Hello,

We make servo amplifiers for machine tools and sell them through dealers. For vertical and loading axes we need an AC servo motor with a holding brake and an absolute encoder, 4,000 a year. It sits in the middle of the market. Cost matters, but a failed motor costs our dealers more.

Ratings: 1.2 kW at 1,000 r/min, 1,200 at most; 11.5 N m continuous, 34.4 N m peak. The amplifier gives 200 V three-phase, 7.1 A continuous and 21.3 A peak. It reads 131,072 counts a turn, and must still know the turns after a power cut. The axis must creep smoothly.

The machine's interface is fixed: flange 176 mm square, 230 over the corners; four 13.5 holes on a 200 circle, bolted from behind; spigot 114.3, 3 high. The shaft end is 35 mm, its tip 79 from the face, with a 10 mm keyway and an M8 thread in the tip. The cables end in MIL-DTL-5015 plugs, sizes 24-10, 10SL-4 and 20-29, and all must pull off on one side.

Behind the face we have 215 mm, and 155 mm above the shaft's axis without plugs. Mass is 20 kg at most. The shaft carries 2,060 N across it at the middle of its end and 980 N along it. With both loads at rated speed the bearings should last 9,000 hours.

With the power off, the brake must hold 35 N m with no more than 1 degree of play. It gets 24 V and up to 2 A. Dealers' workshops must be able to change it without exposing the windings.

The motors work in coolant mist at up to 40 °C. We want IP65, except where the shaft comes out.

We wind and machine motors ourselves. Our blanking press gives 20 tonnes, and assembly is by hand at benches.

Regards

## Design

**What the shaft asks of its bearings**

The cross load acts 59.5 mm ahead of the front bearing's middle. With 120.5 mm between the bearings, the front one takes 2,060 × 180 / 120.5 = 3,080 N and the rear one 1,020 N. The 980 N along the shaft belongs to one bearing only, so that the rear one can slide as the shaft warms.

The front bearing is a 6208. The worst case is an outward pull, to which the rear bearing's wave washer adds 140 N. The equivalent load is then about 3.55 kN against a rating of some 30 kN, which gives about 10,000 hours at 1,000 r/min. The slimmer 6008 has the same bore but little more than half the rating, and lasts under 3,000 hours.

The rear bearing could sit close behind the rotor, with the brake outside it. That shortens the span to about 73 mm, raises the front load to 3,740 N and cuts the life to about 7,500 hours. So the rear bearing, a 6205, goes to the far end, inside the ring of the brake's magnet, where it adds little length.

**A short, wide motor**

The flange is 176 mm square anyway, so the stator uses that width: 160 outside, 104 bore, 42 long. The rated torque asks for a shear of 11.5 / (2 × 0.357 litres) = 16 kPa at the bore, which suits a closed motor without a fan. A stator 130 mm across in the same proportions needs 64 mm of core and uses up the whole 215 mm.

Eight poles of N42SH magnets, 6 mm thick, face twelve teeth over an air gap of 0.7. Such a motor cogs every 15 degrees. The magnets therefore lie in two rows turned 7.5 degrees to each other, so that the main ripple cancels.

**Twelve teeth, not one ring**

A whole stator sheet has about 1,600 mm of cut edge. In 0.5 mm steel that takes 1,600 × 0.5 × 350 = 280 kN, and the press gives 196. A single tooth needs about 27 kN. It can also be wound in the open, where a whole ring would have to be wound through slot mouths of 4 mm. The price is twelve seams, which are laser-welded outside.

Each tooth gets two moulded PBT insulator halves, slot papers and 260 turns of 0.53 wire. With 240 turns of 0.56, which fill the same room, the peak torque would take 21.2 A of the amplifier's 21.3, and leakage at the core's ends is likely to cost more than the 0.1 A left. The 260 turns bring the peak down to 21.2 × 240 / 260 = 19.6 A. A ring-shaped board joins four coils in parallel for each phase. At 6.2 A the copper makes 3 × 0.755 × 6.2² = 87 W cold.

**Holding the ring in aluminium**

The frame is a length of 6063 extrusion. The die gives the hollow corners for the mounting bolts and the ports for the frame screws, and the saw sets the length. The frame goes on at 200 °C, when it is about 0.4 mm wider than the ring, and cools to a grip of 0.25. Running heat takes 0.15 of that. The rest holds the torque and keeps the way for the heat closed. One pour of resin then ties both coil ends to the frame.

**Centring the rotor**

Flange, frame, bracket and brake housing centre on turned registers with 0.02 of play, metal on metal. The O-rings beside them only seal. The frame grows when it is shrunk on, so the spigots are turned to its size as fitted: 156.04 in front and 159.99 behind.

An aluminium seat would open as it warms, and the sliding outer ring would wear it. The rear bearing therefore runs in a steel liner pressed into the housing. In front, a screwed retainer clamps the outer ring; under an inward push of 980 N its four M6 screws carry at most 245 N each.

**A brake that lifts off over the bearing**

Six springs of 256 N press an armature onto a lined disc. Two faces at a mean radius of 54.6 mm hold 2 × 0.26 × 1,540 × 0.0546 = 43.7 N m, at a friction well below the lining's 0.35. A single face would need 2,470 N of spring for 35 N m. The magnet has 525 turns at 1.4 A and should pull about 2,200 N, so it could not lift that.

The disc slides on a 30-tooth spline. Its bore of 57 passes the 52 mm bearing, so the housing comes off with all of the brake but its hub. The bracket stays behind and covers the windings. A cone on the hub centres the disc on the way back.

Play comes from the spline (0.15 at 30 mm radius), the armature's guides (0.2 at 67 mm) and the key. Together that is about 0.5 degrees.

**An encoder that ignores the motor's bearings**

At the detector's radius of about 20 mm, one count is 1 µm. If the disc sat on the shaft and the detector on the housing, the rear bearing's play would be read as movement. So the encoder has two preloaded bearings of its own and rides on the shaft's stub. A leaf tether keeps it from turning. A pin clocks the hub to the shaft, and slots of 5 degrees each way trim the zero.

**Three plugs on top**

The power receptacle and its solder cups reach 16 mm below its flange, and the frame is only 8 mm thick there. A cast pedestal raises it and gives the leads room for a loop of slack, so that the receptacle can be lifted off. The pedestal's bare columns pass through both gaskets and earth the shell. The gasket at its foot is also the leads' grommet. The brake's receptacle sits on the housing and the encoder's on the cover, whose harness has 100 mm of slack.

**How the pieces are made**

At 4,000 a year permanent moulds pay. Flange, bracket and housing are thick and carry turned seats, so they are gravity die castings in A356 with 1 mm to machine. Cover and pedestal have 3 mm walls and are pressure die castings in A380. Brake plates and disc are laser-cut and ground. Shaft, hubs and liner are turned.

Bearings, seal, receptacles, magnets, code disc and screws are bought.

**Assembly and service**

The rotor is built into the flange and stood on the shaft's tip, and the stator is lowered over it. Bracket, brake hub, dust shield and rear bearing follow. The bearing is pressed on with the shaft's tip on an anvil, so the front bearing feels nothing. The brake is set up in its housing on the bench, released with 24 V and slid on. Encoder, cover and pedestal come last.

To change the brake, a workshop takes off cover and encoder, puts 24 V on the brake and undoes four M8 screws. The encoder's zero must then be set again.

**Check against the brief**

- Torque and speed: to be tested. The estimate is 6.2 A at rated and 19.6 A at peak torque. Leakage at the core's ends is not counted; 1.7 A of the 21.3 A are left for it. At peak torque and 1,000 r/min each phase needs 61 V against the magnets, 20 V for the warm copper and 68 V across its estimated 8.3 mH. That is √((61 + 20)² + 68²) = 106 V, or 184 V of the amplifier's 200 between phases. The full peak is there up to about 1,100 r/min; at 1,200 the rated torque takes 152 V.
- Smooth creeping: to be tested.
- Temperature at 40 °C: to be tested. The winding has no sensor and relies on the amplifier's own reckoning.
- Machine interface: met as drawn, flange 176 and 230, holes 13.5 on 200 and clear behind, spigot 114.3 × 3, shaft 35 with its tip at 79, 10 mm keyway and M8. Plugs: met, all three pull off upward. The first power receptacle is checked for continuity from earth pin D to its shell.
- Length behind the face: met, 193 mm of 215. Height above the axis: met, 140.5 mm of 155.
- Mass: met, 18 kg of 20.
- Bearing life: met by calculation, about 10,000 hours against 9,000.
- Shaft strength: met. At the circlip groove, 37.5 across, the cross load makes 2,060 × 0.0505 = 104 N m, or 20 MPa. Even four times that, for the notch, is far below the 200 or so that turning C45 bears.
- Brake torque: met by calculation, 43.7 N m against 35, and 42.6 when the gap has worn from 0.2 to 0.35 mm. It must then be shimmed again.
- Brake play: met, about 0.5 degrees of 1. Current: met, 1.4 A of 2. Release: to be tested.
- Brake change with the windings covered: met. The bracket's hole of 42 cannot pass the hub's 64.
- Encoder counts and turns kept: open. The 17-bit disc, its lamp and the turn magnet are drawn, but the detector and the battery-fed turn sensor are not in the model yet. They must be added to the board; then to be tested.
- IP65: to be tested. The shaft has only a lip seal.
- Press: met. Of the two core sheets the rotor's needs more, 445 × 0.5 × 350 = 78 kN of 196. Hand assembly: not shown. The magnets pull the stator aside as it is lowered, so a guide for it must be designed before release. A damaged winding cannot be repaired, since it is potted and shrunk in.
- Cost: not costed; this has to be done before release.

design.py (build123d, millimetres) builds the pieces and their assembly, and ends with product, the parts list, where each made piece names the folder of its shop programs. Its other words: bodies: what moves as one, the first standing still; joins: how the copies of a body hold; joints: a tree, each at 0 in the pose drawn; after: joints that move first; holds_by: the pair that keeps a setting, or hand, or load; stops: copies that meet at the end of a range; springs: their two ends; cables: drawn only; order: each copy with the way it comes from, and how far; show: about six seconds of the product at work; stands: false if it is held, hung or bolted down; mounted: what a wall, door or bench holds; yearly: how many are made in a year; spec: the ratings, loads, sizes and flows of such a product; drives: what moves each axis; tolerances: datums, sizes and fits that matter, by piece. Part 1 of 3:

FILE: design.py
"""AC servo motor, 1.2 kW at 1000 r/min, with a spring-applied holding brake and an absolute encoder.

The pieces are drawn about the shaft: z runs backward from the mounting face, y points to the receptacles.
Names that end in _Z are places along the shaft, those in _Y heights above it.
"""
import math
from collections import namedtuple

from build123d import *


# ---------------------------------------------------------------- shop values
DRAFT = 1.5  # degrees, on castings
STOCK, DIE_STOCK = 1.0, 0.6  # on the machined faces of gravity and of pressure die castings
LEAD_IN = 0.5  # chamfer of spigots, seats and shaft steps
EDGE_BREAK = 0.3  # chamfer of the cut edges that a hand meets
PILOT_PLAY = 0.08  # comes off the spigots of cover and brake yoke
REGISTER_PLAY, REGISTER_BAND = 0.02, "js6"  # comes off the three spigots that set the bearings to the stator
REGISTER_POSITION = 0.03  # of the bracket's two spigots to each other
PITCH = {3: 0.5, 4: 0.7, 5: 0.8, 6: 1.0, 8: 1.25}  # ISO 261 coarse threads
CLEARANCE = {3: 3.4, 4: 4.5, 6: 6.6, 8: 9.0}  # ISO 273 medium
CORD, GLAND_DEPTH, GLAND_WIDTH = 2, 1.6, 2.4  # O-rings, squeezed by a fifth
SPIGOT_LENGTH = 6
GASKET, GASKET_GAP = 1.0, 0.8  # free and squeezed
REAM_RUN_OUT, REAM_STOCK = 0.6, 0.2  # a blind dowel hole is drilled so much deeper and smaller

# ---------------------------------------------------------------- flange
FLANGE, FLANGE_CORNER_D, FLANGE_T, FLANGE_EDGE_R = 176, 230, 18, 4
HALF = FLANGE / 2
MOUNT_PCD, MOUNT_D = 200, 13.5  # for M12 bolts
SPIGOT_D, SPIGOT_BAND, SPIGOT_Z = 114.29, (-0.015, 0.01), -3  # 114.3 +0/-0.025
RECESS_D, RECESS_Z = 108, -2
TIE_PCD, TIE_ANGLE, TIE_M = 184, 30, 8  # frame screws, front and rear
JACK_ANGLE, JACK_M = 60, 8
POCKET_W, POCKET_Z = 18, 10
POCKET_FLARE, SILL_BREAK_L = 0.5, 13  # a pocket's mouth is broken: its walls flare, and its sill is chamfered as far as the cutter reaches
RETAINER_PCD, RETAINER_M, RETAINER_BORE_D, RETAINER_SEAT_Z = 90, 6, 14.5, 6
SEAL_D, SEAL_W = 60, 8  # shaft seal 40 x 60 x 8
LEDGE_D = 56
FRONT_BOSS_D, FRONT_BOSS_Z, FLANGE_BACK_Z = 104, 23, FLANGE_T + SPIGOT_LENGTH
FRONT_PILOT_D, FLANGE_HOLLOW_D, FLANGE_FLOOR_Z = 156, 146, 10
FLANGE_RIBS, FLANGE_RIB_W, FLANGE_RIB_Z = 8, 5, 17

# ---------------------------------------------------------------- bearings
Bearing = namedtuple("Bearing", "bore d w z")
FRONT_BEARING = Bearing(40, 80, 18, 9)  # 6208-2RS
REAR_BEARING = Bearing(25, 52, 15, 131)  # 6205-2RS: the brake passes over it
ENCODER_BEARING = Bearing(17, 26, 5, 155)  # 6803-2Z, the first of a preloaded pair
SLEEVE_D, SLEEVE_PRESS, SLEEVE_PLAY = 62, 0.1, 0.04  # steel liner of the floating bearing: it stays tight in running heat, and the bearing slides in its bore as pressed
SLEEVE_NOSE_D, SLEEVE_GRIP_Z, SLEEVE_RAMP = 61.8, 140, 1  # only the free length of the boss grips it: its nose leads it in, and stays clear of the housing's stiff floor
COLLAR_Z = FRONT_BEARING.z + FRONT_BEARING.w
RETAINER_D, RETAINER_HOLE_D, RETAINER_FRONT_Z, RETAINER_BACK_Z = 102, 70, FRONT_BOSS_Z + 0.2, 30
WAVE_D, WAVE_HOLE_D, WAVE_T, WAVES, WAVE_GAP, WAVE_HEIGHT = 51.5, 42, 0.5, 4, 2.4, 2.7

# ---------------------------------------------------------------- frame
FRAME_BACK_Z = 94
ARM, CROWN, WAIST_R, EDGE_R, WAIST_FILLET, HOLLOW_R = 57, 2, 87.5, 3, 5, 18  # the cross-shaped outline
TOP_GROOVES, TOP_GROOVE_W, TOP_GROOVE_DEPTH = (32, 40, 48), 3.5, 1.5
SIDE_GROOVES, SIDE_GROOVE_W, SIDE_GROOVE_FLOOR = (27, 35), 4, 84.5
STATOR_D = 160
# The frame is shrunk onto the stator at 200 C, 0.25 tight: bored 159.92 for a ring of teeth that measures 160.17 as welded.
# Running heat takes 0.15 of that; the rest holds some 800 N m and keeps the heat's way to the frame closed.
FRAME_BORE_D, RING_OVERSIZE = STATOR_D - 0.08, 0.17
FRONT_SWELL, REAR_SWELL = 0.06, 0.09  # the frame is drawn as bored; on the stator its registers are so much wider, and their spigots are turned to suit
TIE_THREAD = 20
WINDOW_W, WINDOW_Z, WINDOW_R = 24, (69, 87), 4.5  # way of the phase leads
EARTH_X, EARTH_Z, EARTH_M = -6, 62, 4  # below the receptacle's opening, where a driver reaches it
EARTH_SPOT_D, FOOT_SPOT_D, SPOT_DEPTH = 9.5, 6.5, 0.3  # spot faces, masked from the paint, for the earth lug and the pedestal's feet
LABEL_W, LABEL_H, LABEL_T = 48, 40, 0.2

# ---------------------------------------------------------------- receptacles, MIL-DTL-5015 box mounting
Receptacle = namedtuple("Receptacle", "flange holes hole_d plate thread tpi bore body opening body_l pin_d pin_below pins z pad_y top_y")


def polar(r, degrees):
    return r * math.cos(math.radians(degrees)), r * math.sin(math.radians(degrees))


def circle_of(d, count, first=0):
    return [polar(d / 2, first + 360 * k / count) for k in range(count)]


POWER = Receptacle(44.45, 34.92, 3.7, 2.6, 38.1, 18, 33.6, 34.9, 36, 11, 3.6, 3, [*circle_of(19, 6, 120)[::-1], (0, 0)], 69, 116.5, 140.5)  # size 24-10
POWER_PINS = dict(zip("ABCDEFG", POWER.pins))  # clockwise from the key, G in the middle: U, V and W go to A, B and C, and D is the earth pin
BRAKE = Receptacle(25.4, 18.26, 3.2, 2, 15.9, 24, 11.8, 15.9, 16.5, 7, 1.6, 4, circle_of(4.6, 2), 125.5, 98, 116)  # size 10SL-4
SIGNAL = Receptacle(38.1, 29.36, 3.2, 2.6, 31.75, 18, 27.2, 28.6, 29.5, 9, 1.6, 6, [*circle_of(19, 11, 90), *circle_of(9.4, 5, 90), (0, 0)], 173.5, 59.5, 79.5)  # size 20-29
RECEPTACLE_M, CUP_L, COLLAR_L = 3, 5, 2.5  # the plain collar leads the plug's nut onto the thread

# ---------------------------------------------------------------- pedestal
PEDESTAL_W, PEDESTAL_NOSE_Z, PEDESTAL_BROW_Z, PEDESTAL_BACK_Z = 47, 33, 39, 92.8
PEDESTAL_H = POWER.pad_y - HALF - GASKET_GAP
PEDESTAL_BOW, PEDESTAL_R, PEDESTAL_EDGE_R, PEDESTAL_WALL = 1, 2, 0.8, 3
COLUMN_D, PEG_BOSS_D, PEG_D, PEG_L = 6.4, 4.4, 3, 3.5
# The columns' bare ends stand through both gaskets and set their squeeze. The four screws clamp receptacle, pedestal and frame
# metal on metal, which earths all three.
FOOT_D, FOOT_L, FOOT_STOCK = 5.6, GASKET_GAP + SPOT_DEPTH, 0.3
PEG_X, PEG_Z = 19, 37.5
BEAD, BEAD_H, BLEND_H = 1, 0.8, 3  # the foot blends out to the gasket's edge

# ---------------------------------------------------------------- bracket, brake housing, cover
BRACKET_BACK_Z, HOUSING_BACK_Z, COVER_BACK_Z = 104, 153, 193
PARTITION_Z, PARTITION_HOLE_D, SPIGOT_WALL = (93, 97), 42, 3.2
HOUSING_PILOT_D, HOUSING_FLOOR_Z = 165, 143
REAR_SEAT_Z, HOUSING_EDGE_R, HOUSING_RIM_Z = 139.5, 2.5, 152.5
REAR_PAD_D = 148  # the turned seat of cover and yoke screws
BLOCK_W, BLOCK_R, BLOCK_BLEND = 26.4, 2, 2  # under the brake receptacle
LOBE_CORE_D, LOBE_CORE_Z = 9, 146
REAR_BOSS_D, REAR_BOSS_Z, TAIL_HOLE_D = 76, 128, 30
DOWEL_D, DOWEL_L, DOWEL_ANGLE, DOWEL_PLAY = 5, 10, 210, 0.2  # clocks the brake's yoke
WAVE_SEAT_Z = REAR_BEARING.z + REAR_BEARING.w + WAVE_GAP
COVER_PILOT_D, COVER_PILOT_Z, COVER_PILOT_WALL = 108, 158, 3.5
COVER_D, COVER_WALL, COVER_EDGE_R, COVER_RIM_D, COVER_RIM_T, COVER_PAD_W = 114, 3, 4, 118, 4, 41
COVER_PCD, COVER_M, COVER_THREAD, COVER_EAR_D = 128, 4, 6.6, 11  # blind threads, since they lie outside the O-ring

# ---------------------------------------------------------------- stator
SHEET = 0.5
CORE_Z, CORE_L = 36, 42
LAYERS = round(CORE_L / SHEET)
CORE_BACK_Z = CORE_Z + CORE_L
TEETH, STATOR_BORE = 12, 104
TOOTH_W, TOOTH_NECK, TOOTH_TIP_W, TOOTH_TIP_H, YOKE_FLAT = 14, 54.5, 23, 1.5, 70.5
TONGUE_R, TONGUE_AT, WELD_NOTCH = 1.2, 76, 0.8
CHUCK_GROOVE_W, CHUCK_GROOVE_DEPTH = 5, 2  # holds the tooth for winding, and clocks the ring in the shrinking fixture
LINER, LINER_R, CHEEK_H, LINER_PLAY = 1.25, 0.6, 10.5, 0.1
LINER_CAP = LINER + LINER_R  # also the outside radius of the bobbin's corners
COIL_END, COIL_GAP, WIRE_D = 7.8, 0.35, 0.53
PAPER_T, PAPER_OVERHANG = 0.25, 2.5  # slot insulation
TERMINAL_D, TERMINAL_L, TERMINAL_DEPTH, TERMINAL_PRESS = 1.2, 10, 4, 0.01  # the pin's knurl holds it
TERMINAL_X, TERMINAL_Y, TERMINAL_BOSS_W, TERMINAL_BOSS_H, WIRE_NOTCH_W, WRAP_L = 72, 11.5, 3.6, 7, 1.6, 2
TERMINALS = [(TERMINAL_X, s * TERMINAL_Y) for s in (-1, 1)]
POTTING_BORE, POTTING_SKIN, POTTING_CAP_D, POTTING_BACK_Z, LEAD_GAP_W = 106, 1, 152, 92, 17
GATE_MARK = 0.15  # on a terminal's boss
RING_BOARD_D, RING_BOARD_HOLE_D, BOARD_T = 150, 108, 1.6
RING_BOARD_Z = CORE_BACK_Z + CHEEK_H
PHASE_PAD_X, PHASE_PAD_Y, PHASE_HOLE_D = (6, 0, -6), 71.8, 1.8  # U, V, W: their leads reach their pins without crossing
PHASE_PADS = [(x, PHASE_PAD_Y) for x in PHASE_PAD_X]
LEAD_D, LEAD_BEND = 2.2, 7.5  # 1.5 mm2 in FEP
LEAD_Z = RING_BOARD_Z - LEAD_BEND  # where the phase leads rise

# ---------------------------------------------------------------- rotor
POLES, SKEW = 8, 7.5
ROTOR_CORE_D, ROTOR_SEAT_D, MAGNET_D, BINDING_T = 90, 46, 102, 0.3
MAGNET_ARC, MAGNET_EDGE, RIB_H, MAGNET_END_PLAY = 40, 2.4, 0.8, 0.2
MAGNET_L = CORE_L / 2 - 2 * MAGNET_END_PLAY
TAB_W, TAB_DEPTH = 6, 2.8
PLATE_D, PLATE_T, PLATE_PRESS = 101, 5, 0.06

# ---------------------------------------------------------------- shaft
TIP_Z, STEP_Z, OUTPUT_D, OUTPUT_BAND = -79, -4, 35.005, (-0.005, 0.005)  # 35 +0.010/0
KEYWAY_ANGLE = 112
KEY_W, KEY_H, KEYWAY_DEPTH = 10, 8, 5  # DIN 6885 for a 35 mm shaft
KEYWAY_L, KEYWAY_FROM_TIP = 55, 5
TIP_M, TIP_THREAD = 8, 20
SEAT_OVER, TRACK_D = 0.01, 39.96  # bearing seats k5, seal track h9
SEAT_BANDS = [(FRONT_BEARING, (-0.008, 0.003)), (REAR_BEARING, (-0.008, 0.001))]  # k5, from the seats as drawn
COLLAR_D, NECK_D, HUB_SEAT_D, TAIL_D, STUB_D = 52, 40, 35, 20, 12
HUB_PLAY, STUB_PLAY = 0.03, 0.02
HUB_Z, HUB_L, HUB_KEY_L = 98, 23, 22
STUB_Z, END_Z, END_M, END_THREAD = 150, 165, 4, 9
PIN_Z, PIN_D, PIN_L, PIN_PLAY = 152, 2, 6, 0.1  # clocks the encoder's hub to the rotor's keyway, and so to the poles
Circlip = namedtuple("Circlip", "groove_d groove_w t band z")
FRONT_CLIP = Circlip(37.5, 1.85, 1.75, 4.4, FRONT_BEARING.z - 1.85)  # DIN 471 40 x 1.75
HUB_CLIP = Circlip(33, 1.6, 1.5, 3.9, HUB_Z + HUB_L)  # DIN 471 35 x 1.5

# ---------------------------------------------------------------- brake
BRAKE_D, BRAKE_PLATE_D, BRAKE_BORE, BRAKE_GAP = 148, 152, 70, 0.2
YOKE_Z, ARMATURE_T, COUNTER_T, DISC_T, LINING_T = 120, 7.6, 5.8, 2.8, 2  # plates of 8, 6 and 3, ground
SHIM_T = 0.3  # under each spacer; chosen from 0.1 to 0.5 to set the gap
ARMATURE_Z = YOKE_Z - BRAKE_GAP - ARMATURE_T
DISC_Z = ARMATURE_Z - LINING_T - DISC_T
COUNTER_Z = DISC_Z - LINING_T - COUNTER_T
SPACER_L = YOKE_Z - COUNTER_Z - COUNTER_T - SHIM_T
DISC_D, LINING_HOLE_D = 123, 94  # two faces at 54.6 mm under 1540 N hold 43 N m from a friction of 0.26 on; the lining has 0.35
COIL_GROOVE_D, COIL_GROOVE_DEPTH, RESIN_SKIN, COIL_WASHER_T = (94, 119), 16.5, 1, 0.5
BRAKE_PCD, BRAKE_M, SPACERS, SPACER_ANGLE, GUIDE_D, SPACER_D = 134, 6, 3, 30, 10, 9.8
SPACER_EDGE = 0.3
SPRINGS, SPRING_D, SPRING_WIRE, SPRING_COILS, SPRING_FREE, SPRING_FITTED, SPRING_POCKET_D = 6, 10.6, 2, 6, 26.2, 20.2, 11  # 256 N each
LEAD_NOTCH_W, LEAD_NOTCH_DEPTH = 8, 9
SHIELD_D, SHIELD_HOLE_D, SHIELD_T, SHIELD_SHIM_T = 51, 25.4, 0.8, 1  # it turns with the shaft, in the mouth of the bearing's liner
SHIELD_Z = REAR_BEARING.z - SHIELD_SHIM_T - SHIELD_T
SPLINE_MODULE, SPLINE_TEETH, SPLINE_PLAY, PRESSURE_ANGLE = 2, 30, 0.15, 20
HUB_NOSE_D, HUB_NOSE_L = 53, 8  # the cone centres the disc from up to 2 off; the spacers let it stray 1.2
HUB_KEYWAY_TOP = HUB_SEAT_D / 2 + 3.3  # DIN 6885

# ---------------------------------------------------------------- encoder
# A unit on bearings of its own, which rides on the shaft's stub: play or bending of the motor's shaft moves disc and detector together.
# A leaf tether keeps its base from turning.
TETHER_T, TETHER_R, TETHER_H, TETHER_W, TETHER_LEG_X, TETHER_END_X = 0.3, 1.2, 4.5, 16, 34.5, 46
TETHER_D, TETHER_HOLE_D, TETHER_PCD, TETHER_SLOT_W = 56, 42, 49, 3.8
BASE_PCD, BASE_M, BASE_THREAD, BASE_SWING = 82, 3, 6.3, 5  # slots of 5 degrees each way; pin, disc and stator are clocked within 2 in all
BASE_PAD_H, BASE_PAD_DEPTH = 1, 7.5  # the tether touches the base on two pads only
BASE_Z = HOUSING_BACK_Z + TETHER_H + BASE_PAD_H
BASE_D, BASE_WALL, BASE_FLOOR, BASE_TOP_Z = 68, 2.5, 2, 174  # the detector stands 1.4 off the disc
BASE_INSIDE_R, BASE_OUTSIDE_R = 1.25, 3.5
BASE_BOSS_D, BASE_LIP_D, BASE_LIP_T, BASE_SEAT_STOCK, GLUE_PLAY = 31, 23.6, 1.5, 0.3, 0.02
BASE_LIP_Z = ENCODER_BEARING.z + 2 * ENCODER_BEARING.w
POST_PCD, POST_D, POST_HOLE_D, POST_DEPTH = 59, 6, 2.4, 11
POSTS, TETHER_PADS = circle_of(POST_PCD, 3), circle_of(TETHER_PCD, 2, 90)
BOARD_PEG_PCD, BOARD_PEG_ANGLE, BOARD_PEG_D, BOARD_PEG_L, BOARD_PEG_PLAY = 62, 150, 2, 2.2, 0.05  # they put the detector on its tracks
BOARD_PEGS = circle_of(BOARD_PEG_PCD, 2, BOARD_PEG_ANGLE)
LAMP_AT, LAMP_SEAT_Z, LAMP_D, LAMP_POST_D, LAMP_SLOT_W = (-20.5, 0), 166, 4.7, 8, 2.6
LAMP_PADS = [(-28.5, -1.3), (-28.5, 1.3)]
CODE_DISC_D, CODE_DISC_HOLE_D, CODE_DISC_T, CODE_DISC_Z = 50, 20, 1, 170.6
CENTRING_PLAY = 0.1  # room to push the disc's tracks true, within 0.003, before its glue is cured
ENCODER_SHOULDER_D, ENCODER_FLANGE_D, ENCODER_FLANGE_T, ENCODER_SEAT_Z = 19.6, 28, 2, 168.5
TURN_MAGNET_D, TURN_MAGNET_HOLE_D, TURN_MAGNET_T = 16, 9, 1.5
SOCKET_Y, SOCKET_WAYS, SOCKET_PITCH, SOCKET_H, SOCKET_L = 16, 8, 2, 6.4, 9.4  # Molex DuraClik, side entry
PLUG_L, PLUG_OUT = 10, 3.5

MOUNT_HOLES = circle_of(MOUNT_PCD, 4, 45)
TIE_HOLES = circle_of(TIE_PCD, 4, TIE_ANGLE)
FREE_LOBES = circle_of(TIE_PCD, 4, JACK_ANGLE)
JACK_HOLES = FREE_LOBES[::2]
RETAINER_HOLES = circle_of(RETAINER_PCD, 4, 45)
COVER_HOLES = circle_of(COVER_PCD, 4, 45)
BASE_HOLES = circle_of(BASE_PCD, 2)
SPACER_HOLES = circle_of(BRAKE_PCD, SPACERS, SPACER_ANGLE)
SPRING_HOLES = circle_of(BRAKE_PCD, SPRINGS)
DOWEL_AT = polar(BRAKE_PCD / 2, DOWEL_ANGLE)
TIE_WASHER_T, SMALL_WASHER_T, SEAL_WASHER_T = 1.2, 0.5, 1


# ================================================================ features that many pieces share
def lean(depth, degrees=DRAFT):
    """What a drafted wall loses over that depth."""
    return depth * math.tan(math.radians(degrees))


def half_section(points):
    """A sketch to revolve about z, from corners (diameter, z) or (diameter, z, radius)."""
    with BuildSketch(Plane.XZ) as sketch:
        Polygon(*[(p[0] / 2, p[1]) for p in points], align=None)
        for d, z, radius in (p for p in points if len(p) == 3):
            fillet(sketch.vertices().sort_by_distance((d / 2, z))[0], radius)
    return sketch.sketch


def bore_section(points):
    """The room inside a bore's contour."""
    return half_section([(0, points[0][1]), *points, (0, points[-1][1])])


def outside_section(points, reach=300):
    """All that lies outside a turned contour."""
    return half_section([*points, (reach, points[-1][1]), (reach, points[0][1])])


def rounds(d, z0, z1, at=((0, 0),), mode=Mode.ADD, d1=None, plane=Plane.XY):
    """Cylinders from z0 to z1; cones, if they end in d1."""
    low, high = (d, d1 or d) if z1 > z0 else (d1 or d, d)
    with Locations(plane), Locations(*[(x, y, (z0 + z1) / 2) for x, y in at]):
        if d1:
            Cone(low / 2, high / 2, abs(z1 - z0), mode=mode)
        else:
            Cylinder(d / 2, abs(z1 - z0), mode=mode)


def holes(d, z0, z1, at=((0, 0),), d1=None, plane=Plane.XY):
    rounds(d, z0, z1, at, Mode.SUBTRACT, d1, plane)


def tap_drill(m):
    return round(m - PITCH[m] + 0.001, 1)


def drill_depth(m, thread, run_out=3):
    """The run-out is in pitches."""
    return thread + run_out * PITCH[m]


def tapped(m, z, thread, way, at=((0, 0),), plane=Plane.XY, run_out=3):
    """Blind threads that enter at z and run that way."""
    holes(m, z, z + way * thread, at, plane=plane)
    holes(tap_drill(m), z, z + way * drill_depth(m, thread, run_out), at, plane=plane)


def reamed(d, z, depth, way, at=((0, 0),), plane=Plane.XY):
    """Blind dowel holes, H7."""
    holes(d, z, z + way * depth, at, plane=plane)
    holes(d - REAM_STOCK, z, z + way * (depth + REAM_RUN_OUT), at, plane=plane)


def plate_ring(d, hole, t):
    with BuildPart() as part:
        rounds(d, 0, t)
        holes(hole, 0, t)
    return part.part


def level_faces(part, z):
    """The flat faces that lie across the shaft at z, the largest last."""
    return part.faces().filter_by(Plane.XY).filter_by_position(Axis.Z, z - 0.001, z + 0.001).sort_by(SortBy.AREA)


def rim(part, z):
    return level_faces(part, z)[-1].outer_wire()


def top_plane(y, z):
    """A level plane at height y, about the place z on the shaft; its own y points forward."""
    return Plane((0, y, z), x_dir=(1, 0, 0), z_dir=(0, 1, 0))


def corners(receptacle):
    return [(sx * receptacle.holes / 2, sy * receptacle.holes / 2) for sx, sy in ((1, 1), (-1, 1), (-1, -1), (1, -1))]


def spigot(d, z, way, length=SPIGOT_LENGTH, play=PILOT_PLAY):
    """Contour of a register that stands on the face z, from its tip to its root."""
    d, tip = d - play, z + way * length
    return [(d - 2 * LEAD_IN, tip), (d, tip - way * LEAD_IN), (d, z)]


def gland(d, z, way):
    """Contour of the O-ring's room at the mouth of a register's bore."""
    wide = d + 2 * GLAND_DEPTH
    return [(wide + 0.6, z), (wide, z + way * 0.6), (wide, z + way * GLAND_WIDTH), (d + 0.6, z + way * GLAND_WIDTH), (d, z + way * (GLAND_WIDTH + 0.3))]


def body_outline(z, inset=0.0, hollow=HOLLOW_R):
    """The cross-shaped outline: flat above and below, crowned flanks, hollow corners for the mounting bolts."""
    top, arm = HALF - inset, ARM - inset
    with BuildSketch(Plane.XY.offset(z)) as sketch:
        with BuildLine():
            for s in (1, -1):
                ThreePointArc((s * (top - CROWN), -s * arm), (s * top, 0), (s * (top - CROWN), s * arm))
                Polyline(*[(s * x, s * y) for x, y in ((top - CROWN, arm), (arm, arm), (arm, top), (-arm, top), (-arm, arm), (CROWN - top, arm))])
        make_face()
        inner = lambda v: math.hypot(v.X, v.Y) < HALF + EDGE_R
        fillet(sketch.vertices().filter_by(lambda v: not inner(v)), EDGE_R)
        if not hollow:
            Circle(WAIST_R)
        fillet(sketch.vertices().filter_by(inner), hollow + inset if hollow else WAIST_FILLET)
    return sketch.sketch


# ================================================================ flange
def flange_outline(z, inset):
    with BuildSketch(Plane.XY.offset(z)) as sketch:
        Rectangle(FLANGE - 2 * inset, FLANGE - 2 * inset)
        Circle(FLANGE_CORNER_D / 2 - inset, mode=Mode.INTERSECT)
        fillet(sketch.vertices().filter_by(lambda v: min(abs(v.X), abs(v.Y)) > ARM), FLANGE_EDGE_R)
    return sketch.sketch


def flange_casting():
    s, steep = STOCK, 3
    top, web = FLANGE_BACK_Z + s, FRONT_BEARING.z + s
    seat, hole = FRONT_BEARING.d - 2 * s, LEDGE_D - 2 * s
    with BuildPart() as part:
        loft([flange_outline(-s, -lean(s)), flange_outline(FLANGE_T + s, lean(FLANGE_T + s))], ruled=True)
        rounds(SPIGOT_D + 3 * s, -s, SPIGOT_Z - s, d1=SPIGOT_D + 2 * s)
        rounds(FRONT_PILOT_D + 3 * s, FLANGE_T + s, top, d1=FRONT_PILOT_D + 2 * s)
        slope = 2 * lean(top - FLANGE_FLOOR_Z, steep)
        hollow = half_section([(FRONT_BOSS_D, top), (FRONT_BOSS_D + slope, FLANGE_FLOOR_Z, 3), (FLANGE_HOLLOW_D - slope, FLANGE_FLOOR_Z, 3), (FLANGE_HOLLOW_D, top)])
        revolve(hollow, Axis.Z, mode=Mode.SUBTRACT)
        with BuildSketch(Plane.XY.offset(FLANGE_FLOOR_Z - s)):
            with PolarLocations((FRONT_BOSS_D + FLANGE_HOLLOW_D) / 4, FLANGE_RIBS):
                Rectangle((FLANGE_HOLLOW_D - FRONT_BOSS_D) / 2 + 4, FLANGE_RIB_W)
        extrude(amount=FLANGE_RIB_Z - FLANGE_FLOOR_Z + s, taper=steep)
        revolve(bore_section([(seat, top), (seat - 2 * lean(top - web, 2), web), (hole, web), (hole - s, -s), (hole, SPIGOT_Z - s)]), Axis.Z, mode=Mode.SUBTRACT)
    return part.part


FLANGE_FRONT = [(SPIGOT_D - 1.6, SPIGOT_Z), (SPIGOT_D, SPIGOT_Z + 0.8), (SPIGOT_D, 0)]
FLANGE_BACK = spigot(FRONT_PILOT_D + FRONT_SWELL, FLANGE_T, 1, play=REGISTER_PLAY)
SEAL_BORE = [(RECESS_D + 1, SPIGOT_Z), (RECESS_D, RECESS_Z), (SEAL_D + 0.6, RECESS_Z), (SEAL_D, RECESS_Z + 0.6), (SEAL_D, RECESS_Z + SEAL_W)]
FRONT_SEAT = [(FRONT_BOSS_D + 4, FLANGE_BACK_Z), (FRONT_BOSS_D + 4, FRONT_BOSS_Z), (FRONT_BEARING.d + 2 * LEAD_IN, FRONT_BOSS_Z),
              (FRONT_BEARING.d, FRONT_BOSS_Z - LEAD_IN), (FRONT_BEARING.d, FRONT_BEARING.z), (LEDGE_D, FRONT_BEARING.z), (LEDGE_D, SPIGOT_Z)]
POCKET_WAYS = [90 * k for k in range(4)]  # each pocket opens to its edge


def screw_pockets(wider=0.0):
    with BuildSketch() as sketch:
        for at, way in zip(TIE_HOLES, POCKET_WAYS):
            with Locations(Pos(at) * Rot(0, 0, way) * Pos(POCKET_W / 2, 0)):
                SlotCenterToCenter(POCKET_W, POCKET_W + 2 * wider)
    return sketch.sketch


def rim_break(z, way):
    """All that lies outside the chamfer round the face z."""
    with BuildPart() as part:
        rounds(FLANGE_CORNER_D + 10, z, z + way)
        extrude(flange_outline(z, lean(z) + EDGE_BREAK), way, taper=-45, mode=Mode.SUBTRACT)
    return part.part


def pocket_mouth():
    """What is taken off the edges where the first pocket opens to the rim."""
    y, sill = TIE_HOLES[0][1], HALF - lean(POCKET_Z)
    with BuildPart() as part:
        with BuildSketch():
            Polygon(*[(HALF - POCKET_FLARE + out, y + s * (POCKET_W / 2 + out)) for s, out in ((-1, 0), (-1, 1), (1, 1), (1, 0))], align=None)
        extrude(amount=POCKET_Z)
        with BuildSketch(Plane.XZ.offset(-y)):
            with Locations((sill, POCKET_Z)):
                RegularPolygon(EDGE_BREAK, 4)
        extrude(amount=SILL_BREAK_L / 2, both=True)
    return part.part


def make_flange():
    with BuildPart() as part:
        add(flange_casting())
        split(bisect_by=Plane.XY.offset(SPIGOT_Z))
        split(bisect_by=Plane.XY.offset(FLANGE_BACK_Z), keep=Keep.BOTTOM)
        for turned in (outside_section(FLANGE_FRONT), outside_section(FLANGE_BACK), bore_section(SEAL_BORE), bore_section(FRONT_SEAT)):
            revolve(turned, Axis.Z, mode=Mode.SUBTRACT)
        for z, way in ((0, 1), (FLANGE_T, -1)):
            add(rim_break(z, way), mode=Mode.SUBTRACT)
        extrude(screw_pockets(), POCKET_Z, mode=Mode.SUBTRACT)
        extrude(screw_pockets(EDGE_BREAK), EDGE_BREAK, taper=45, mode=Mode.SUBTRACT)
        with PolarLocations(0, len(POCKET_WAYS)):
            add(pocket_mouth(), mode=Mode.SUBTRACT)
        holes(MOUNT_D, 0, FLANGE_T, MOUNT_HOLES)
        holes(CLEARANCE[TIE_M], 0, FLANGE_T, TIE_HOLES)
        holes(JACK_M, 0, FLANGE_T, JACK_HOLES)
        holes(CLEARANCE[RETAINER_M], RECESS_Z, FRONT_BOSS_Z, RETAINER_HOLES)
        holes(RETAINER_BORE_D, RECESS_Z, RETAINER_SEAT_Z, RETAINER_HOLES)
        for d, z, way, at in ((MOUNT_D, 0, 1, MOUNT_HOLES), (MOUNT_D, FLANGE_T, -1, MOUNT_HOLES), (RETAINER_BORE_D, RECESS_Z, 1, RETAINER_HOLES)):
            holes(d + 2 * EDGE_BREAK, z, z + way * EDGE_BREAK, at, d1=d)
    return part.part


RETAINER_BORE = [(FRONT_BEARING.d + 0.8, RETAINER_FRONT_Z), (FRONT_BEARING.d + 0.2, RETAINER_FRONT_Z + 0.3), (FRONT_BEARING.d + 0.2, COLLAR_Z), (RETAINER_HOLE_D, COLLAR_Z), (RETAINER_HOLE_D, RETAINER_BACK_Z)]


def make_retainer():
    with BuildPart() as part:
        rounds(RETAINER_D, RETAINER_FRONT_Z, RETAINER_BACK_Z)
        revolve(bore_section(RETAINER_BORE), Axis.Z, mode=Mode.SUBTRACT)
        holes(RETAINER_M, RETAINER_FRONT_Z, RETAINER_BACK_Z, RETAINER_HOLES)
    return part.part


# ================================================================ frame and pedestal
def frame_profile():
    """The extrusion: four lobes have screw ports; the others are solid, and the flange's jacking screws bear on them."""
    with BuildSketch() as sketch:
        add(body_outline(0, hollow=None))
        with Locations(*[(sx * x, sy * HALF) for x in TOP_GROOVES for sx in (1, -1) for sy in (1, -1)]):
            RectangleRounded(TOP_GROOVE_W, 2 * TOP_GROOVE_DEPTH, 0.5, mode=Mode.SUBTRACT)
        with Locations(*[(sx * HALF, sy * y) for y in SIDE_GROOVES for sx in (1, -1) for sy in (1, -1)]):
            RectangleRounded(2 * (HALF - SIDE_GROOVE_FLOOR), SIDE_GROOVE_W, 0.5, mode=Mode.SUBTRACT)
        Circle(FRONT_PILOT_D / 2 - 1, mode=Mode.SUBTRACT)
        with Locations(*TIE_HOLES):
            Circle(tap_drill(TIE_M) / 2, mode=Mode.SUBTRACT)
    return sketch.sketch


FRAME_BORE = [*gland(FRAME_BORE_D, FRAME_BACK_Z, -1), (FRAME_BORE_D, CORE_Z), (FRONT_PILOT_D, CORE_Z), (FRONT_PILOT_D, FLANGE_T)]
FRAME_MOUTH = gland(FRONT_PILOT_D, FLANGE_T, 1)
FRAME_TOP = top_plane(HALF, POWER.z)
PEGS = [(s * PEG_X, POWER.z - PEG_Z) for s in (1, -1)]
EARTH_AT = (EARTH_X, POWER.z - EARTH_Z)
SPOT_FACES = [(FOOT_SPOT_D, corners(POWER)), (EARTH_SPOT_D, [EARTH_AT])]
WINDOW_AT, WINDOW_L = (0, POWER.z - sum(WINDOW_Z) / 2), WINDOW_Z[1] - WINDOW_Z[0]
PEG_HOLE_DEPTH = 4


def make_frame():
    with BuildPart() as part:
        extrude(Pos(0, 0, FLANGE_T) * frame_profile(), FRAME_BACK_Z - FLANGE_T, dir=(0, 0, 1))
        for z in (FLANGE_T, FRAME_BACK_Z):
            chamfer(rim(part, z).edges(), EDGE_BREAK)
        revolve(bore_section(FRAME_BORE), Axis.Z, mode=Mode.SUBTRACT)
        revolve(bore_section(FRAME_MOUTH), Axis.Z, mode=Mode.SUBTRACT)
        holes(TIE_M, FLANGE_T, FLANGE_T + TIE_THREAD, TIE_HOLES)
        holes(TIE_M, FRAME_BACK_Z, FRAME_BACK_Z - TIE_THREAD, TIE_HOLES)
        with BuildSketch(FRAME_TOP):
            with Locations(WINDOW_AT):
                RectangleRounded(WINDOW_W, WINDOW_L, WINDOW_R)
        extrude(amount=-12, mode=Mode.SUBTRACT)
        holes(RECEPTACLE_M, 0, -12, corners(POWER), plane=FRAME_TOP)
        holes(EARTH_M, 0, -12, [EARTH_AT], plane=FRAME_TOP)
        for d, at in SPOT_FACES:
            holes(d, 0, -SPOT_DEPTH, at, plane=FRAME_TOP)
        holes(PEG_D + 0.2, 0, -PEG_HOLE_DEPTH, PEGS, plane=FRAME_TOP)
    return part.part


PEDESTAL_NOSE, PEDESTAL_BROW, PEDESTAL_BACK = (POWER.z - z for z in (PEDESTAL_NOSE_Z, PEDESTAL_BROW_Z, PEDESTAL_BACK_Z))


def pedestal_plan(z, inset):
    """The pedestal's outline at the height z above its foot; the front bows back toward the top."""
    t = z / PEDESTAL_H
    side = inset + lean(z, 1 if not inset else DRAFT)
    front = PEDESTAL_NOSE - inset - (PEDESTAL_NOSE - PEDESTAL_BROW) * t + 4 * PEDESTAL_BOW * t * (1 - t)
    back = PEDESTAL_BACK + side
    with BuildSketch(Plane.XY.offset(z)) as sketch:
        with Locations((0, (front + back) / 2)):
            RectangleRounded(PEDESTAL_W - 2 * side, front - back, PEDESTAL_R)
    return sketch.sketch


def pedestal_blend():
    """The cove round the foot; its top runs out inside the wall."""
    with BuildPart() as part:
        for z, out in ((0, BEAD), (BEAD_H, BEAD - lean(BEAD_H)), (BLEND_H / 2, BEAD / 3), (BLEND_H, -BEAD / 3)):
            with BuildSketch(Plane.XY.offset(z)):
                with Locations((0, (PEDESTAL_NOSE + PEDESTAL_BACK) / 2)):
                    RectangleRounded(PEDESTAL_W + 2 * out, PEDESTAL_NOSE - PEDESTAL_BACK + 2 * out, PEDESTAL_R + out)
        loft(ruled=True)
    return part.part


def pedestal_room():
    """The hollow, less the columns for screws and pegs, which are tied to the walls."""
    roof = PEDESTAL_H - PEDESTAL_WALL
    with BuildPart() as part:
        loft([pedestal_plan(roof * k / 2, PEDESTAL_WALL) for k in range(3)])
        with BuildSketch():
            for (x, y), d in [(at, COLUMN_D) for at in corners(POWER)] + [(at, PEG_BOSS_D) for at in PEGS]:
                long = 2 * d if abs(y) > POWER.holes / 2 or y < 0 else d  # in a corner it meets both walls
                with Locations((x + math.copysign(d / 2, x), y + math.copysign((long - d) / 2, y))):
                    RectangleRounded(2 * d, long, d / 2 - 0.5)
        extrude(amount=roof, taper=-DRAFT, mode=Mode.SUBTRACT)
    return part.part


def pedestal_casting():
    """Stands on z = 0, about the receptacle's axis."""
    with BuildPart() as part:
        loft([pedestal_plan(PEDESTAL_H * k / 2, 0) for k in range(3)])
        fillet(part.edges().group_by(Axis.Z)[-1], PEDESTAL_EDGE_R)
        add(pedestal_blend())
        add(pedestal_room(), mode=Mode.SUBTRACT)
        rounds(PEG_D, 0, -PEG_L, PEGS, d1=PEG_D - 0.3)
        rounds(FOOT_D, 0, -FOOT_L - FOOT_STOCK, corners(POWER), d1=FOOT_D - 0.1)
        rounds(FOOT_D, PEDESTAL_H, PEDESTAL_H + GASKET_GAP + FOOT_STOCK, corners(POWER), d1=FOOT_D - 0.1)
        holes(POWER.opening, PEDESTAL_H - PEDESTAL_WALL, PEDESTAL_H, d1=POWER.opening + 0.4)
    return part.part


def make_pedestal():
    with BuildPart() as part:
        add(pedestal_casting())
        split(bisect_by=Plane.XY.offset(PEDESTAL_H + GASKET_GAP), keep=Keep.BOTTOM)
        holes(FOOT_SPOT_D, -FOOT_L, -PEG_L, corners(POWER))
        holes(CLEARANCE[RECEPTACLE_M], -FOOT_L, PEDESTAL_H + GASKET_GAP, corners(POWER))
    return part.part


FOOT_GASKET_W, FOOT_GASKET_L = PEDESTAL_W + 2 * BEAD, PEDESTAL_NOSE - PEDESTAL_BACK + 2 * BEAD
FOOT_GASKET_AT = (0, (PEDESTAL_NOSE + PEDESTAL_BACK) / 2)
FOOT_OPENING_W, FOOT_OPENING_L = 25, 31
FOOT_OPENING_AT = (0, PEDESTAL_NOSE - PEDESTAL_WALL - FOOT_OPENING_L / 2)
FOOT_HOLE_D = FOOT_D + 0.4
FOOT_GASKET_HOLES = [(FOOT_HOLE_D, corners(POWER)), (PEG_D + 0.4, PEGS), (LEAD_D, [(x, POWER.z - LEAD_Z) for x in PHASE_PAD_X])]


def make_pedestal_gasket():
    """It spans the frame's window, and is the grommet of the phase leads."""
    with BuildPart() as part:
        with BuildSketch():
            with Locations(FOOT_GASKET_AT):
                RectangleRounded(FOOT_GASKET_W, FOOT_GASKET_L, PEDESTAL_R + BEAD)
            with Locations(FOOT_OPENING_AT):
                RectangleRounded(FOOT_OPENING_W, FOOT_OPENING_L, PEDESTAL_R, mode=Mode.SUBTRACT)
        extrude(amount=GASKET)
        for d, at in FOOT_GASKET_HOLES:
            holes(d, 0, GASKET, at)
    return part.part


# ================================================================ rear bracket, brake housing, encoder cover
BRACKET_TIPS = FRAME_BACK_Z - SPIGOT_LENGTH, BRACKET_BACK_Z + SPIGOT_LENGTH
BRACKET_FRONT = spigot(FRAME_BORE_D + REAR_SWELL, FRAME_BACK_Z, -1, play=REGISTER_PLAY)
BRACKET_BACK = spigot(HOUSING_PILOT_D, BRACKET_BACK_Z, 1, play=REGISTER_PLAY)


def bracket_casting():
    front, back = FRAME_BACK_Z - STOCK, BRACKET_BACK_Z + STOCK
    low, high = BRACKET_TIPS[0] - STOCK, BRACKET_TIPS[1] + STOCK
    mouth, rear_mouth = STATOR_D - 2 * SPIGOT_WALL, HOUSING_PILOT_D - 2 * SPIGOT_WALL
    with BuildPart() as part:
        loft([body_outline(front, 0), body_outline(back, lean(back - front, 1))], ruled=True)
        rounds(STATOR_D + 3 * STOCK, front, low, d1=STATOR_D + 2 * STOCK)
        rounds(HOUSING_PILOT_D + 3 * STOCK, back, high, d1=HOUSING_PILOT_D + 2 * STOCK)
        for d, z, floor in ((mouth, low, PARTITION_Z[0]), (rear_mouth, high, PARTITION_Z[1])):
            revolve(bore_section([(d, z), (d - 2 * lean(abs(floor - z), 3), floor, 1.5)]), Axis.Z, mode=Mode.SUBTRACT)
        holes(PARTITION_HOLE_D - 3 * STOCK, *PARTITION_Z, d1=PARTITION_HOLE_D - 2 * STOCK)
        holes(CLEARANCE[TIE_M] - 2, back, front, TIE_HOLES, d1=CLEARANCE[TIE_M] - 2.8)
        holes(LOBE_CORE_D, back, PARTITION_Z[1], FREE_LOBES, d1=LOBE_CORE_D - 1)
    return part.part


def make_bracket():
    with BuildPart() as part:
        add(bracket_casting())
        split(bisect_by=Plane.XY.offset(BRACKET_TIPS[0]))
        split(bisect_by=Plane.XY.offset(BRACKET_TIPS[1]), keep=Keep.BOTTOM)
        revolve(outside_section(BRACKET_FRONT), Axis.Z, mode=Mode.SUBTRACT)
        revolve(outside_section(BRACKET_BACK), Axis.Z, mode=Mode.SUBTRACT)
        holes(PARTITION_HOLE_D, *PARTITION_Z)
        holes(CLEARANCE[TIE_M], FRAME_BACK_Z, BRACKET_BACK_Z, TIE_HOLES)
    return part.part


BLOCK_TOP = top_plane(BRAKE.pad_y, BRAKE.z)
BLOCK_THREAD = 7


def housing_casting():
    front, back, floor = BRACKET_BACK_Z - STOCK, HOUSING_BACK_Z + STOCK, HOUSING_FLOOR_Z - STOCK
    boss, tip, bore = REAR_BOSS_Z - STOCK, COVER_PILOT_Z + STOCK, HOUSING_PILOT_D - 2 * STOCK
    seat, ring = SLEEVE_D - 2 * STOCK, COVER_PILOT_D - 2 * COVER_PILOT_WALL
    with BuildPart() as part:
        loft([body_outline(front, lean(BRACKET_BACK_Z - FRAME_BACK_Z, 1)), body_outline(HOUSING_RIM_Z, lean(HOUSING_RIM_Z - FRAME_BACK_Z, 1.3))], ruled=True)
        with BuildSketch(Plane.XY.offset(REAR_SEAT_Z)):  # corner recesses for the rear screws
            for at, way in zip(TIE_HOLES, POCKET_WAYS):
                with Locations(Pos(at) * Rot(0, 0, way) * Pos(POCKET_W / 2, POCKET_W / 2)):
                    RectangleRounded(2 * POCKET_W - 1, 2 * POCKET_W - 1, POCKET_W / 2 - 0.5)
        extrude(amount=back - REAR_SEAT_Z, taper=-DRAFT, mode=Mode.SUBTRACT)
        fillet([e for e in part.edges(Select.NEW) if REAR_SEAT_Z + 1 < e.center().Z < HOUSING_RIM_Z - 1], EDGE_R)
        fillet(part.edges().group_by(Axis.Z)[-1], HOUSING_EDGE_R)
        rounds(REAR_PAD_D + STOCK, HOUSING_RIM_Z, back, d1=REAR_PAD_D)
        with BuildSketch(BLOCK_TOP.offset(STOCK)):
            RectangleRounded(BLOCK_W, BLOCK_W, BLOCK_R)
        extrude(amount=HALF - BRAKE.pad_y - 3, taper=-DRAFT)
        fillet([e for e in part.edges(Select.NEW) if e.bounding_box().max.Y < HALF], BLOCK_BLEND)
        revolve(half_section([(COVER_PILOT_D + 3 * STOCK, back), (COVER_PILOT_D + 2 * STOCK, tip), (ring - 2 * STOCK, tip), (ring - 3 * STOCK, back)]), Axis.Z)
        room = [(bore, front), (bore - 2 * lean(floor - front), floor), (REAR_BOSS_D + 2 * STOCK + 2 * lean(floor - boss, 2), floor), (REAR_BOSS_D + 2 * STOCK, boss)]
        room += [(seat, boss), (seat - 2 * lean(WAVE_SEAT_Z - boss), WAVE_SEAT_Z - STOCK)]
        revolve(bore_section(room), Axis.Z, mode=Mode.SUBTRACT)
        holes(TAIL_HOLE_D - 2 * STOCK, WAVE_SEAT_Z - STOCK, back, d1=TAIL_HOLE_D - 3 * STOCK)
        holes(LOBE_CORE_D, front, LOBE_CORE_Z, FREE_LOBES, d1=LOBE_CORE_D - 2 * lean(LOBE_CORE_Z - front))
        holes(CLEARANCE[TIE_M] - 2, front, front + 18, TIE_HOLES, d1=CLEARANCE[TIE_M] - 3)  # leads the drill
        holes(BRAKE.opening - 2, STOCK, HALF - BRAKE.pad_y - 2, d1=BRAKE.opening - 3, plane=BLOCK_TOP)
    return part.part


HOUSING_REGISTER_Z = BRACKET_TIPS[1] + 1
HOUSING_MOUTH = [*gland(HOUSING_PILOT_D, BRACKET_BACK_Z, 1), (HOUSING_PILOT_D, HOUSING_REGISTER_Z), (HOUSING_PILOT_D - 4, HOUSING_REGISTER_Z + 2)]
YOKE_SEAT_D = BRAKE_D + 4
REAR_BOSS = spigot(REAR_BOSS_D - SLEEVE_PRESS / 2, HOUSING_FLOOR_Z, -1, HOUSING_FLOOR_Z - REAR_BOSS_Z)  # the liner swells it again
REAR_SEAT = [(SLEEVE_D + 2 * LEAD_IN, REAR_BOSS_Z), (SLEEVE_D, REAR_BOSS_Z + LEAD_IN), (SLEEVE_D, WAVE_SEAT_Z), (TAIL_HOLE_D, WAVE_SEAT_Z), (TAIL_HOLE_D, HOUSING_BACK_Z)]
HOUSING_BACK = spigot(COVER_PILOT_D, HOUSING_BACK_Z, 1, COVER_PILOT_Z - HOUSING_BACK_Z)
ENCODER_SEAT_D = COVER_PILOT_D - 2 * COVER_PILOT_WALL
REAR_THREADS, SHORT_RUN_OUT = [(COVER_M, COVER_THREAD, COVER_HOLES), (BASE_M, BASE_THREAD, BASE_HOLES)], 1.6

def make_housing():
    with BuildPart() as part:
        add(housing_casting())
        split(bisect_by=Plane.XY.offset(BRACKET_BACK_Z))
        split(bisect_by=Plane.XY.offset(COVER_PILOT_Z), keep=Keep.BOTTOM)
        split(bisect_by=BLOCK_TOP, keep=Keep.BOTTOM)
        for turned in (bore_section(HOUSING_MOUTH), bore_section(REAR_SEAT), outside_section(REAR_BOSS, YOKE_SEAT_D), outside_section(HOUSING_BACK)):
            revolve(turned, Axis.Z, mode=Mode.SUBTRACT)
        holes(YOKE_SEAT_D, BRACKET_BACK_Z, REAR_BOSS_Z)
        holes(ENCODER_SEAT_D, HOUSING_BACK_Z, COVER_PILOT_Z)
        holes(CLEARANCE[TIE_M], BRACKET_BACK_Z, REAR_SEAT_Z, TIE_HOLES)
        holes(CLEARANCE[BRAKE_M], HOUSING_FLOOR_Z, HOUSING_BACK_Z, SPACER_HOLES)
        for m, thread, at in REAR_THREADS:
            tapped(m, HOUSING_BACK_Z, thread, -1, at, run_out=SHORT_RUN_OUT)
        reamed(DOWEL_D, HOUSING_FLOOR_Z, DOWEL_L / 2, 1, [DOWEL_AT])
        holes(BRAKE.opening, 0, HALF - BRAKE.pad_y - 10, plane=BLOCK_TOP)
        tapped(RECEPTACLE_M, 0, BLOCK_THREAD, -1, corners(BRAKE), BLOCK_TOP)
    return part.part


SLEEVE_BORE_D, SLEEVE_OUTSIDE_D = REAR_BEARING.d + SLEEVE_PLAY, SLEEVE_D + SLEEVE_PRESS
SLEEVE_NOSE = [(SLEEVE_NOSE_D - 2 * LEAD_IN, WAVE_SEAT_Z), (SLEEVE_NOSE_D, WAVE_SEAT_Z - LEAD_IN), (SLEEVE_NOSE_D, SLEEVE_GRIP_Z + SLEEVE_RAMP)]
SLEEVE_OUTSIDE = [*SLEEVE_NOSE, (SLEEVE_OUTSIDE_D, SLEEVE_GRIP_Z), (SLEEVE_OUTSIDE_D, REAR_BOSS_Z)]
SLEEVE_BORE = [(SLEEVE_BORE_D + 2, REAR_BOSS_Z), (SLEEVE_BORE_D, REAR_BOSS_Z + 1), (SLEEVE_BORE_D, WAVE_SEAT_Z)]


def make_bearing_liner():
    with BuildPart() as part:
        revolve(half_section(SLEEVE_OUTSIDE + SLEEVE_BORE), Axis.Z)
    return part.part


COVER_TOP = top_plane(SIGNAL.pad_y, SIGNAL.z)
COVER_MOUTH = [*gland(COVER_PILOT_D, HOUSING_BACK_Z, 1), (COVER_PILOT_D, COVER_PILOT_Z + 0.5), (COVER_PILOT_D - 4, COVER_PILOT_Z + 2.5)]


def cover_casting():
    front, inside = HOUSING_BACK_Z - DIE_STOCK, COVER_BACK_Z - COVER_WALL
    depth, bore = COVER_BACK_Z - front, COVER_PILOT_D - 2 * DIE_STOCK
    with BuildPart() as part:
        rounds(COVER_D, front, COVER_BACK_Z, d1=COVER_D - 2 * lean(depth))
        fillet(part.edges().group_by(Axis.Z)[-1], COVER_EDGE_R)
        with BuildSketch(Plane.XY.offset(front)):
            Circle(COVER_RIM_D / 2)
            with PolarLocations(COVER_PCD / 2 - COVER_EAR_D / 4, 4, 45):
                SlotCenterToCenter(COVER_EAR_D / 2, COVER_EAR_D)
        extrude(amount=COVER_RIM_T + DIE_STOCK, taper=2 * DRAFT)
        with BuildSketch(Plane.XY.offset(front)):  # pad of the receptacle
            with Locations((0, SIGNAL.pad_y + lean(depth, 1) + DIE_STOCK / 2)):
                Rectangle(COVER_PAD_W, 16, align=(Align.CENTER, Align.MAX))
        extrude(amount=depth, taper=1)
        revolve(bore_section([(bore, front), (bore - 2 * lean(inside - front), inside, 1.5)]), Axis.Z, mode=Mode.SUBTRACT)
        holes(SIGNAL.body, 2, COVER_PILOT_D / 2 + 0.6 - SIGNAL.pad_y, d1=SIGNAL.body - 0.8, plane=COVER_TOP)
    return part.part


def make_cover():
    with BuildPart() as part:
        add(cover_casting())
        split(bisect_by=Plane.XY.offset(HOUSING_BACK_Z))
        split(bisect_by=COVER_TOP, keep=Keep.BOTTOM)
        revolve(bore_section(COVER_MOUTH), Axis.Z, mode=Mode.SUBTRACT)
        holes(CLEARANCE[COVER_M], HOUSING_BACK_Z, HOUSING_BACK_Z + COVER_RIM_T, COVER_HOLES)
        holes(SIGNAL.opening, 0, -11, plane=COVER_TOP)
        holes(RECEPTACLE_M, 0, -11, corners(SIGNAL), plane=COVER_TOP)
    return part.part


# ================================================================ shaft and rotor (keyways toward +x)
ROTOR_FRONT_Z, ROTOR_BACK_Z = CORE_Z - PLATE_T, CORE_BACK_Z + PLATE_T
REAR_SEAT_END_Z = REAR_BEARING.z + REAR_BEARING.w
FRONT_STEPS = [(OUTPUT_D, TIP_Z, 1), (TRACK_D, STEP_Z, 1), (FRONT_BEARING.bore + SEAT_OVER, FRONT_BEARING.z - 1, 0), (COLLAR_D, COLLAR_Z, LEAD_IN)]  # diameter, where it starts, chamfer
REAR_STEPS = [(STUB_D - STUB_PLAY, END_Z, LEAD_IN), (TAIL_D, STUB_Z, LEAD_IN), (REAR_BEARING.bore + SEAT_OVER, REAR_SEAT_END_Z + LEAD_IN, LEAD_IN), (HUB_SEAT_D - HUB_PLAY, SHIELD_Z, LEAD_IN),
              (NECK_D, HUB_Z, LEAD_IN), (ROTOR_SEAT_D, ROTOR_BACK_Z + LEAD_IN, LEAD_IN), (COLLAR_D, ROTOR_FRONT_Z, LEAD_IN)]
OUTPUT_KEYWAY = (TIP_Z + KEYWAY_FROM_TIP, TIP_Z + KEYWAY_FROM_TIP + KEYWAY_L, KEY_W, OUTPUT_D / 2 - KEYWAY_DEPTH)  # from, to, width, floor
HUB_KEYWAY = (HUB_Z + (HUB_L - HUB_KEY_L) / 2, HUB_Z + (HUB_L + HUB_KEY_L) / 2, KEY_W, HUB_SEAT_D / 2 - KEYWAY_DEPTH)
ROTOR_KEYWAY = (CORE_Z - TAB_W / 2 - 0.5, ROTOR_BACK_Z + TAB_W, TAB_W, ROTOR_SEAT_D / 2 - TAB_DEPTH)


def stepped(steps, way):
    """Contour of a shaft's end, from its tip toward the collar."""
    points = []
    for d, z, c in steps:
        points += [(points[-1][0], z)] if points else []
        points += [(d - 2 * c, z), (d, z + way * c)] if c else [(d, z)]
    return points


def make_shaft():
    with BuildPart() as part:
        revolve(bore_section(stepped(FRONT_STEPS, 1) + stepped(REAR_STEPS, -1)[::-1]), Axis.Z)
        for clip in (FRONT_CLIP, HUB_CLIP):
            revolve(outside_section([(clip.groove_d, clip.z), (clip.groove_d, clip.z + clip.groove_w)], COLLAR_D), Axis.Z, mode=Mode.SUBTRACT)
        for z0, z1, width, floor in (OUTPUT_KEYWAY, HUB_KEYWAY, ROTOR_KEYWAY):
            with BuildSketch(Plane.YZ.offset(floor)):
                with Locations((0, (z0 + z1) / 2)):
                    SlotOverall(z1 - z0, width, rotation=90)
            extrude(amount=KEY_H, mode=Mode.SUBTRACT)
        for m, z, thread, way in ((TIP_M, TIP_Z, TIP_THREAD, 1), (END_M, END_Z, END_THREAD, -1)):
            tapped(m, z, thread, way)
            holes(m + 1, z, z + way * 0.5 / math.tan(math.radians(30)), d1=m)  # 60 degree centre
        reamed(PIN_D, STUB_D / 2, PIN_L / 2, -1, [(0, PIN_Z)], Plane.YZ)
    return part.part


def rotor_sheet_outline():
    """Ribs between the magnets stand half the skew off the tab: turned over, the same sheet serves the second row."""
    r, free = ROTOR_CORE_D / 2, 360 / POLES - MAGNET_ARC
    with BuildSketch() as sketch:
        Circle(r)
        with PolarLocations(r, POLES, SKEW / 2 + 180 / POLES):
            Rectangle(2 * RIB_H, r * math.radians(free) - 0.2)
        Circle(ROTOR_SEAT_D / 2 + 0.02, mode=Mode.SUBTRACT)
        with Locations((ROTOR_SEAT_D / 2, 0)):
            RectangleRounded(2 * TAB_DEPTH - 0.6, TAB_W - 0.06, 0.4)
    return sketch.sketch


def make_rotor_sheet():
    with BuildPart() as part:
        extrude(rotor_sheet_outline(), SHEET)
    return part.part


def make_magnet():
    r, half = ROTOR_CORE_D / 2, MAGNET_ARC / 2
    with BuildPart() as part:
        with BuildSketch():
            with BuildLine():
                ThreePointArc(polar(r, -half), (r, 0), polar(r, half))
                ThreePointArc(polar(r + MAGNET_EDGE, -half), (MAGNET_D / 2, 0), polar(r + MAGNET_EDGE, half))
                for a in (half, -half):
                    Line(polar(r, a), polar(r + MAGNET_EDGE, a))
            make_face()
        extrude(amount=MAGNET_L, dir=(0, 0, 1))
    return part.part


def make_binding():
    return plate_ring(MAGNET_D + 2 * BINDING_T, MAGNET_D, CORE_L)


PLATE_BORE = [(ROTOR_SEAT_D + 0.6, PLATE_T), (ROTOR_SEAT_D - PLATE_PRESS, PLATE_T - 0.3), (ROTOR_SEAT_D - PLATE_PRESS, 0)]


def make_balance_plate():
    with BuildPart() as part:
        rounds(PLATE_D, 0, PLATE_T)
        revolve(bore_section(PLATE_BORE), Axis.Z, mode=Mode.SUBTRACT)
    return part.part


# ================================================================ stator (each tooth along +x)
SEAM = 180 / TEETH
BUTT = SEAM * (1 + RING_OVERSIZE / (2 * TONGUE_AT))  # the teeth's width sets the ring's size: each is 0.045 wider than its share of the ring as shrunk in


def stator_sheet_outline():
    out, bore = STATOR_D / 2, STATOR_BORE / 2
    tip = math.sqrt(bore ** 2 - (TOOTH_TIP_W / 2) ** 2)
    notch = math.degrees(WELD_NOTCH / out)
    with BuildSketch() as sketch:
        with BuildLine():
            ThreePointArc((tip, -TOOTH_TIP_W / 2), (bore, 0), (tip, TOOTH_TIP_W / 2))
            ThreePointArc(polar(out, notch - BUTT), (out, 0), polar(out, BUTT - notch))
            for s in (1, -1):
                Polyline((tip, s * TOOTH_TIP_W / 2), (tip + TOOTH_TIP_H, s * TOOTH_TIP_W / 2), (TOOTH_NECK, s * TOOTH_W / 2), (YOKE_FLAT, s * TOOTH_W / 2),
                         (YOKE_FLAT, s * lean(YOKE_FLAT, BUTT)), polar(out - WELD_NOTCH, s * BUTT), polar(out, s * (BUTT - notch)))
        make_face()
        with PolarLocations(TONGUE_AT, 1, BUTT):
            Circle(TONGUE_R)
        with PolarLocations(TONGUE_AT, 1, -BUTT):
            Circle(TONGUE_R + 0.03, mode=Mode.SUBTRACT)
        with Locations((out, 0)):
            RectangleRounded(2 * CHUCK_GROOVE_DEPTH, CHUCK_GROOVE_W, 0.4, mode=Mode.SUBTRACT)
    return sketch.sketch


def make_stator_sheet():
    with BuildPart() as part:
        extrude(stator_sheet_outline(), SHEET, dir=(0, 0, 1))
    return part.part


LINER_X = TOOTH_NECK + LINER_PLAY, YOKE_FLAT - LINER_PLAY
COIL_X = LINER_X[0] + LINER, LINER_X[1] - LINER
LINER_Y = TOOTH_W / 2 + LINER_PLAY, TOOTH_W / 2 + LINER_PLAY + LINER
CHEEK_Y = [lean(x, SEAM) - COIL_GAP for x in (LINER_X[0], COIL_X[1])]
SKIRT_L = CORE_L / 2 - 0.1
WOUND_X, WOUND_Y, WOUND_R = (COIL_X[0] + PAPER_T, COIL_X[1] - PAPER_T), LINER_Y[1] + PAPER_T, LINER_R - PAPER_T  # inside the paper
TERMINAL_BOSS_X = TERMINAL_X + TERMINAL_BOSS_W / 2
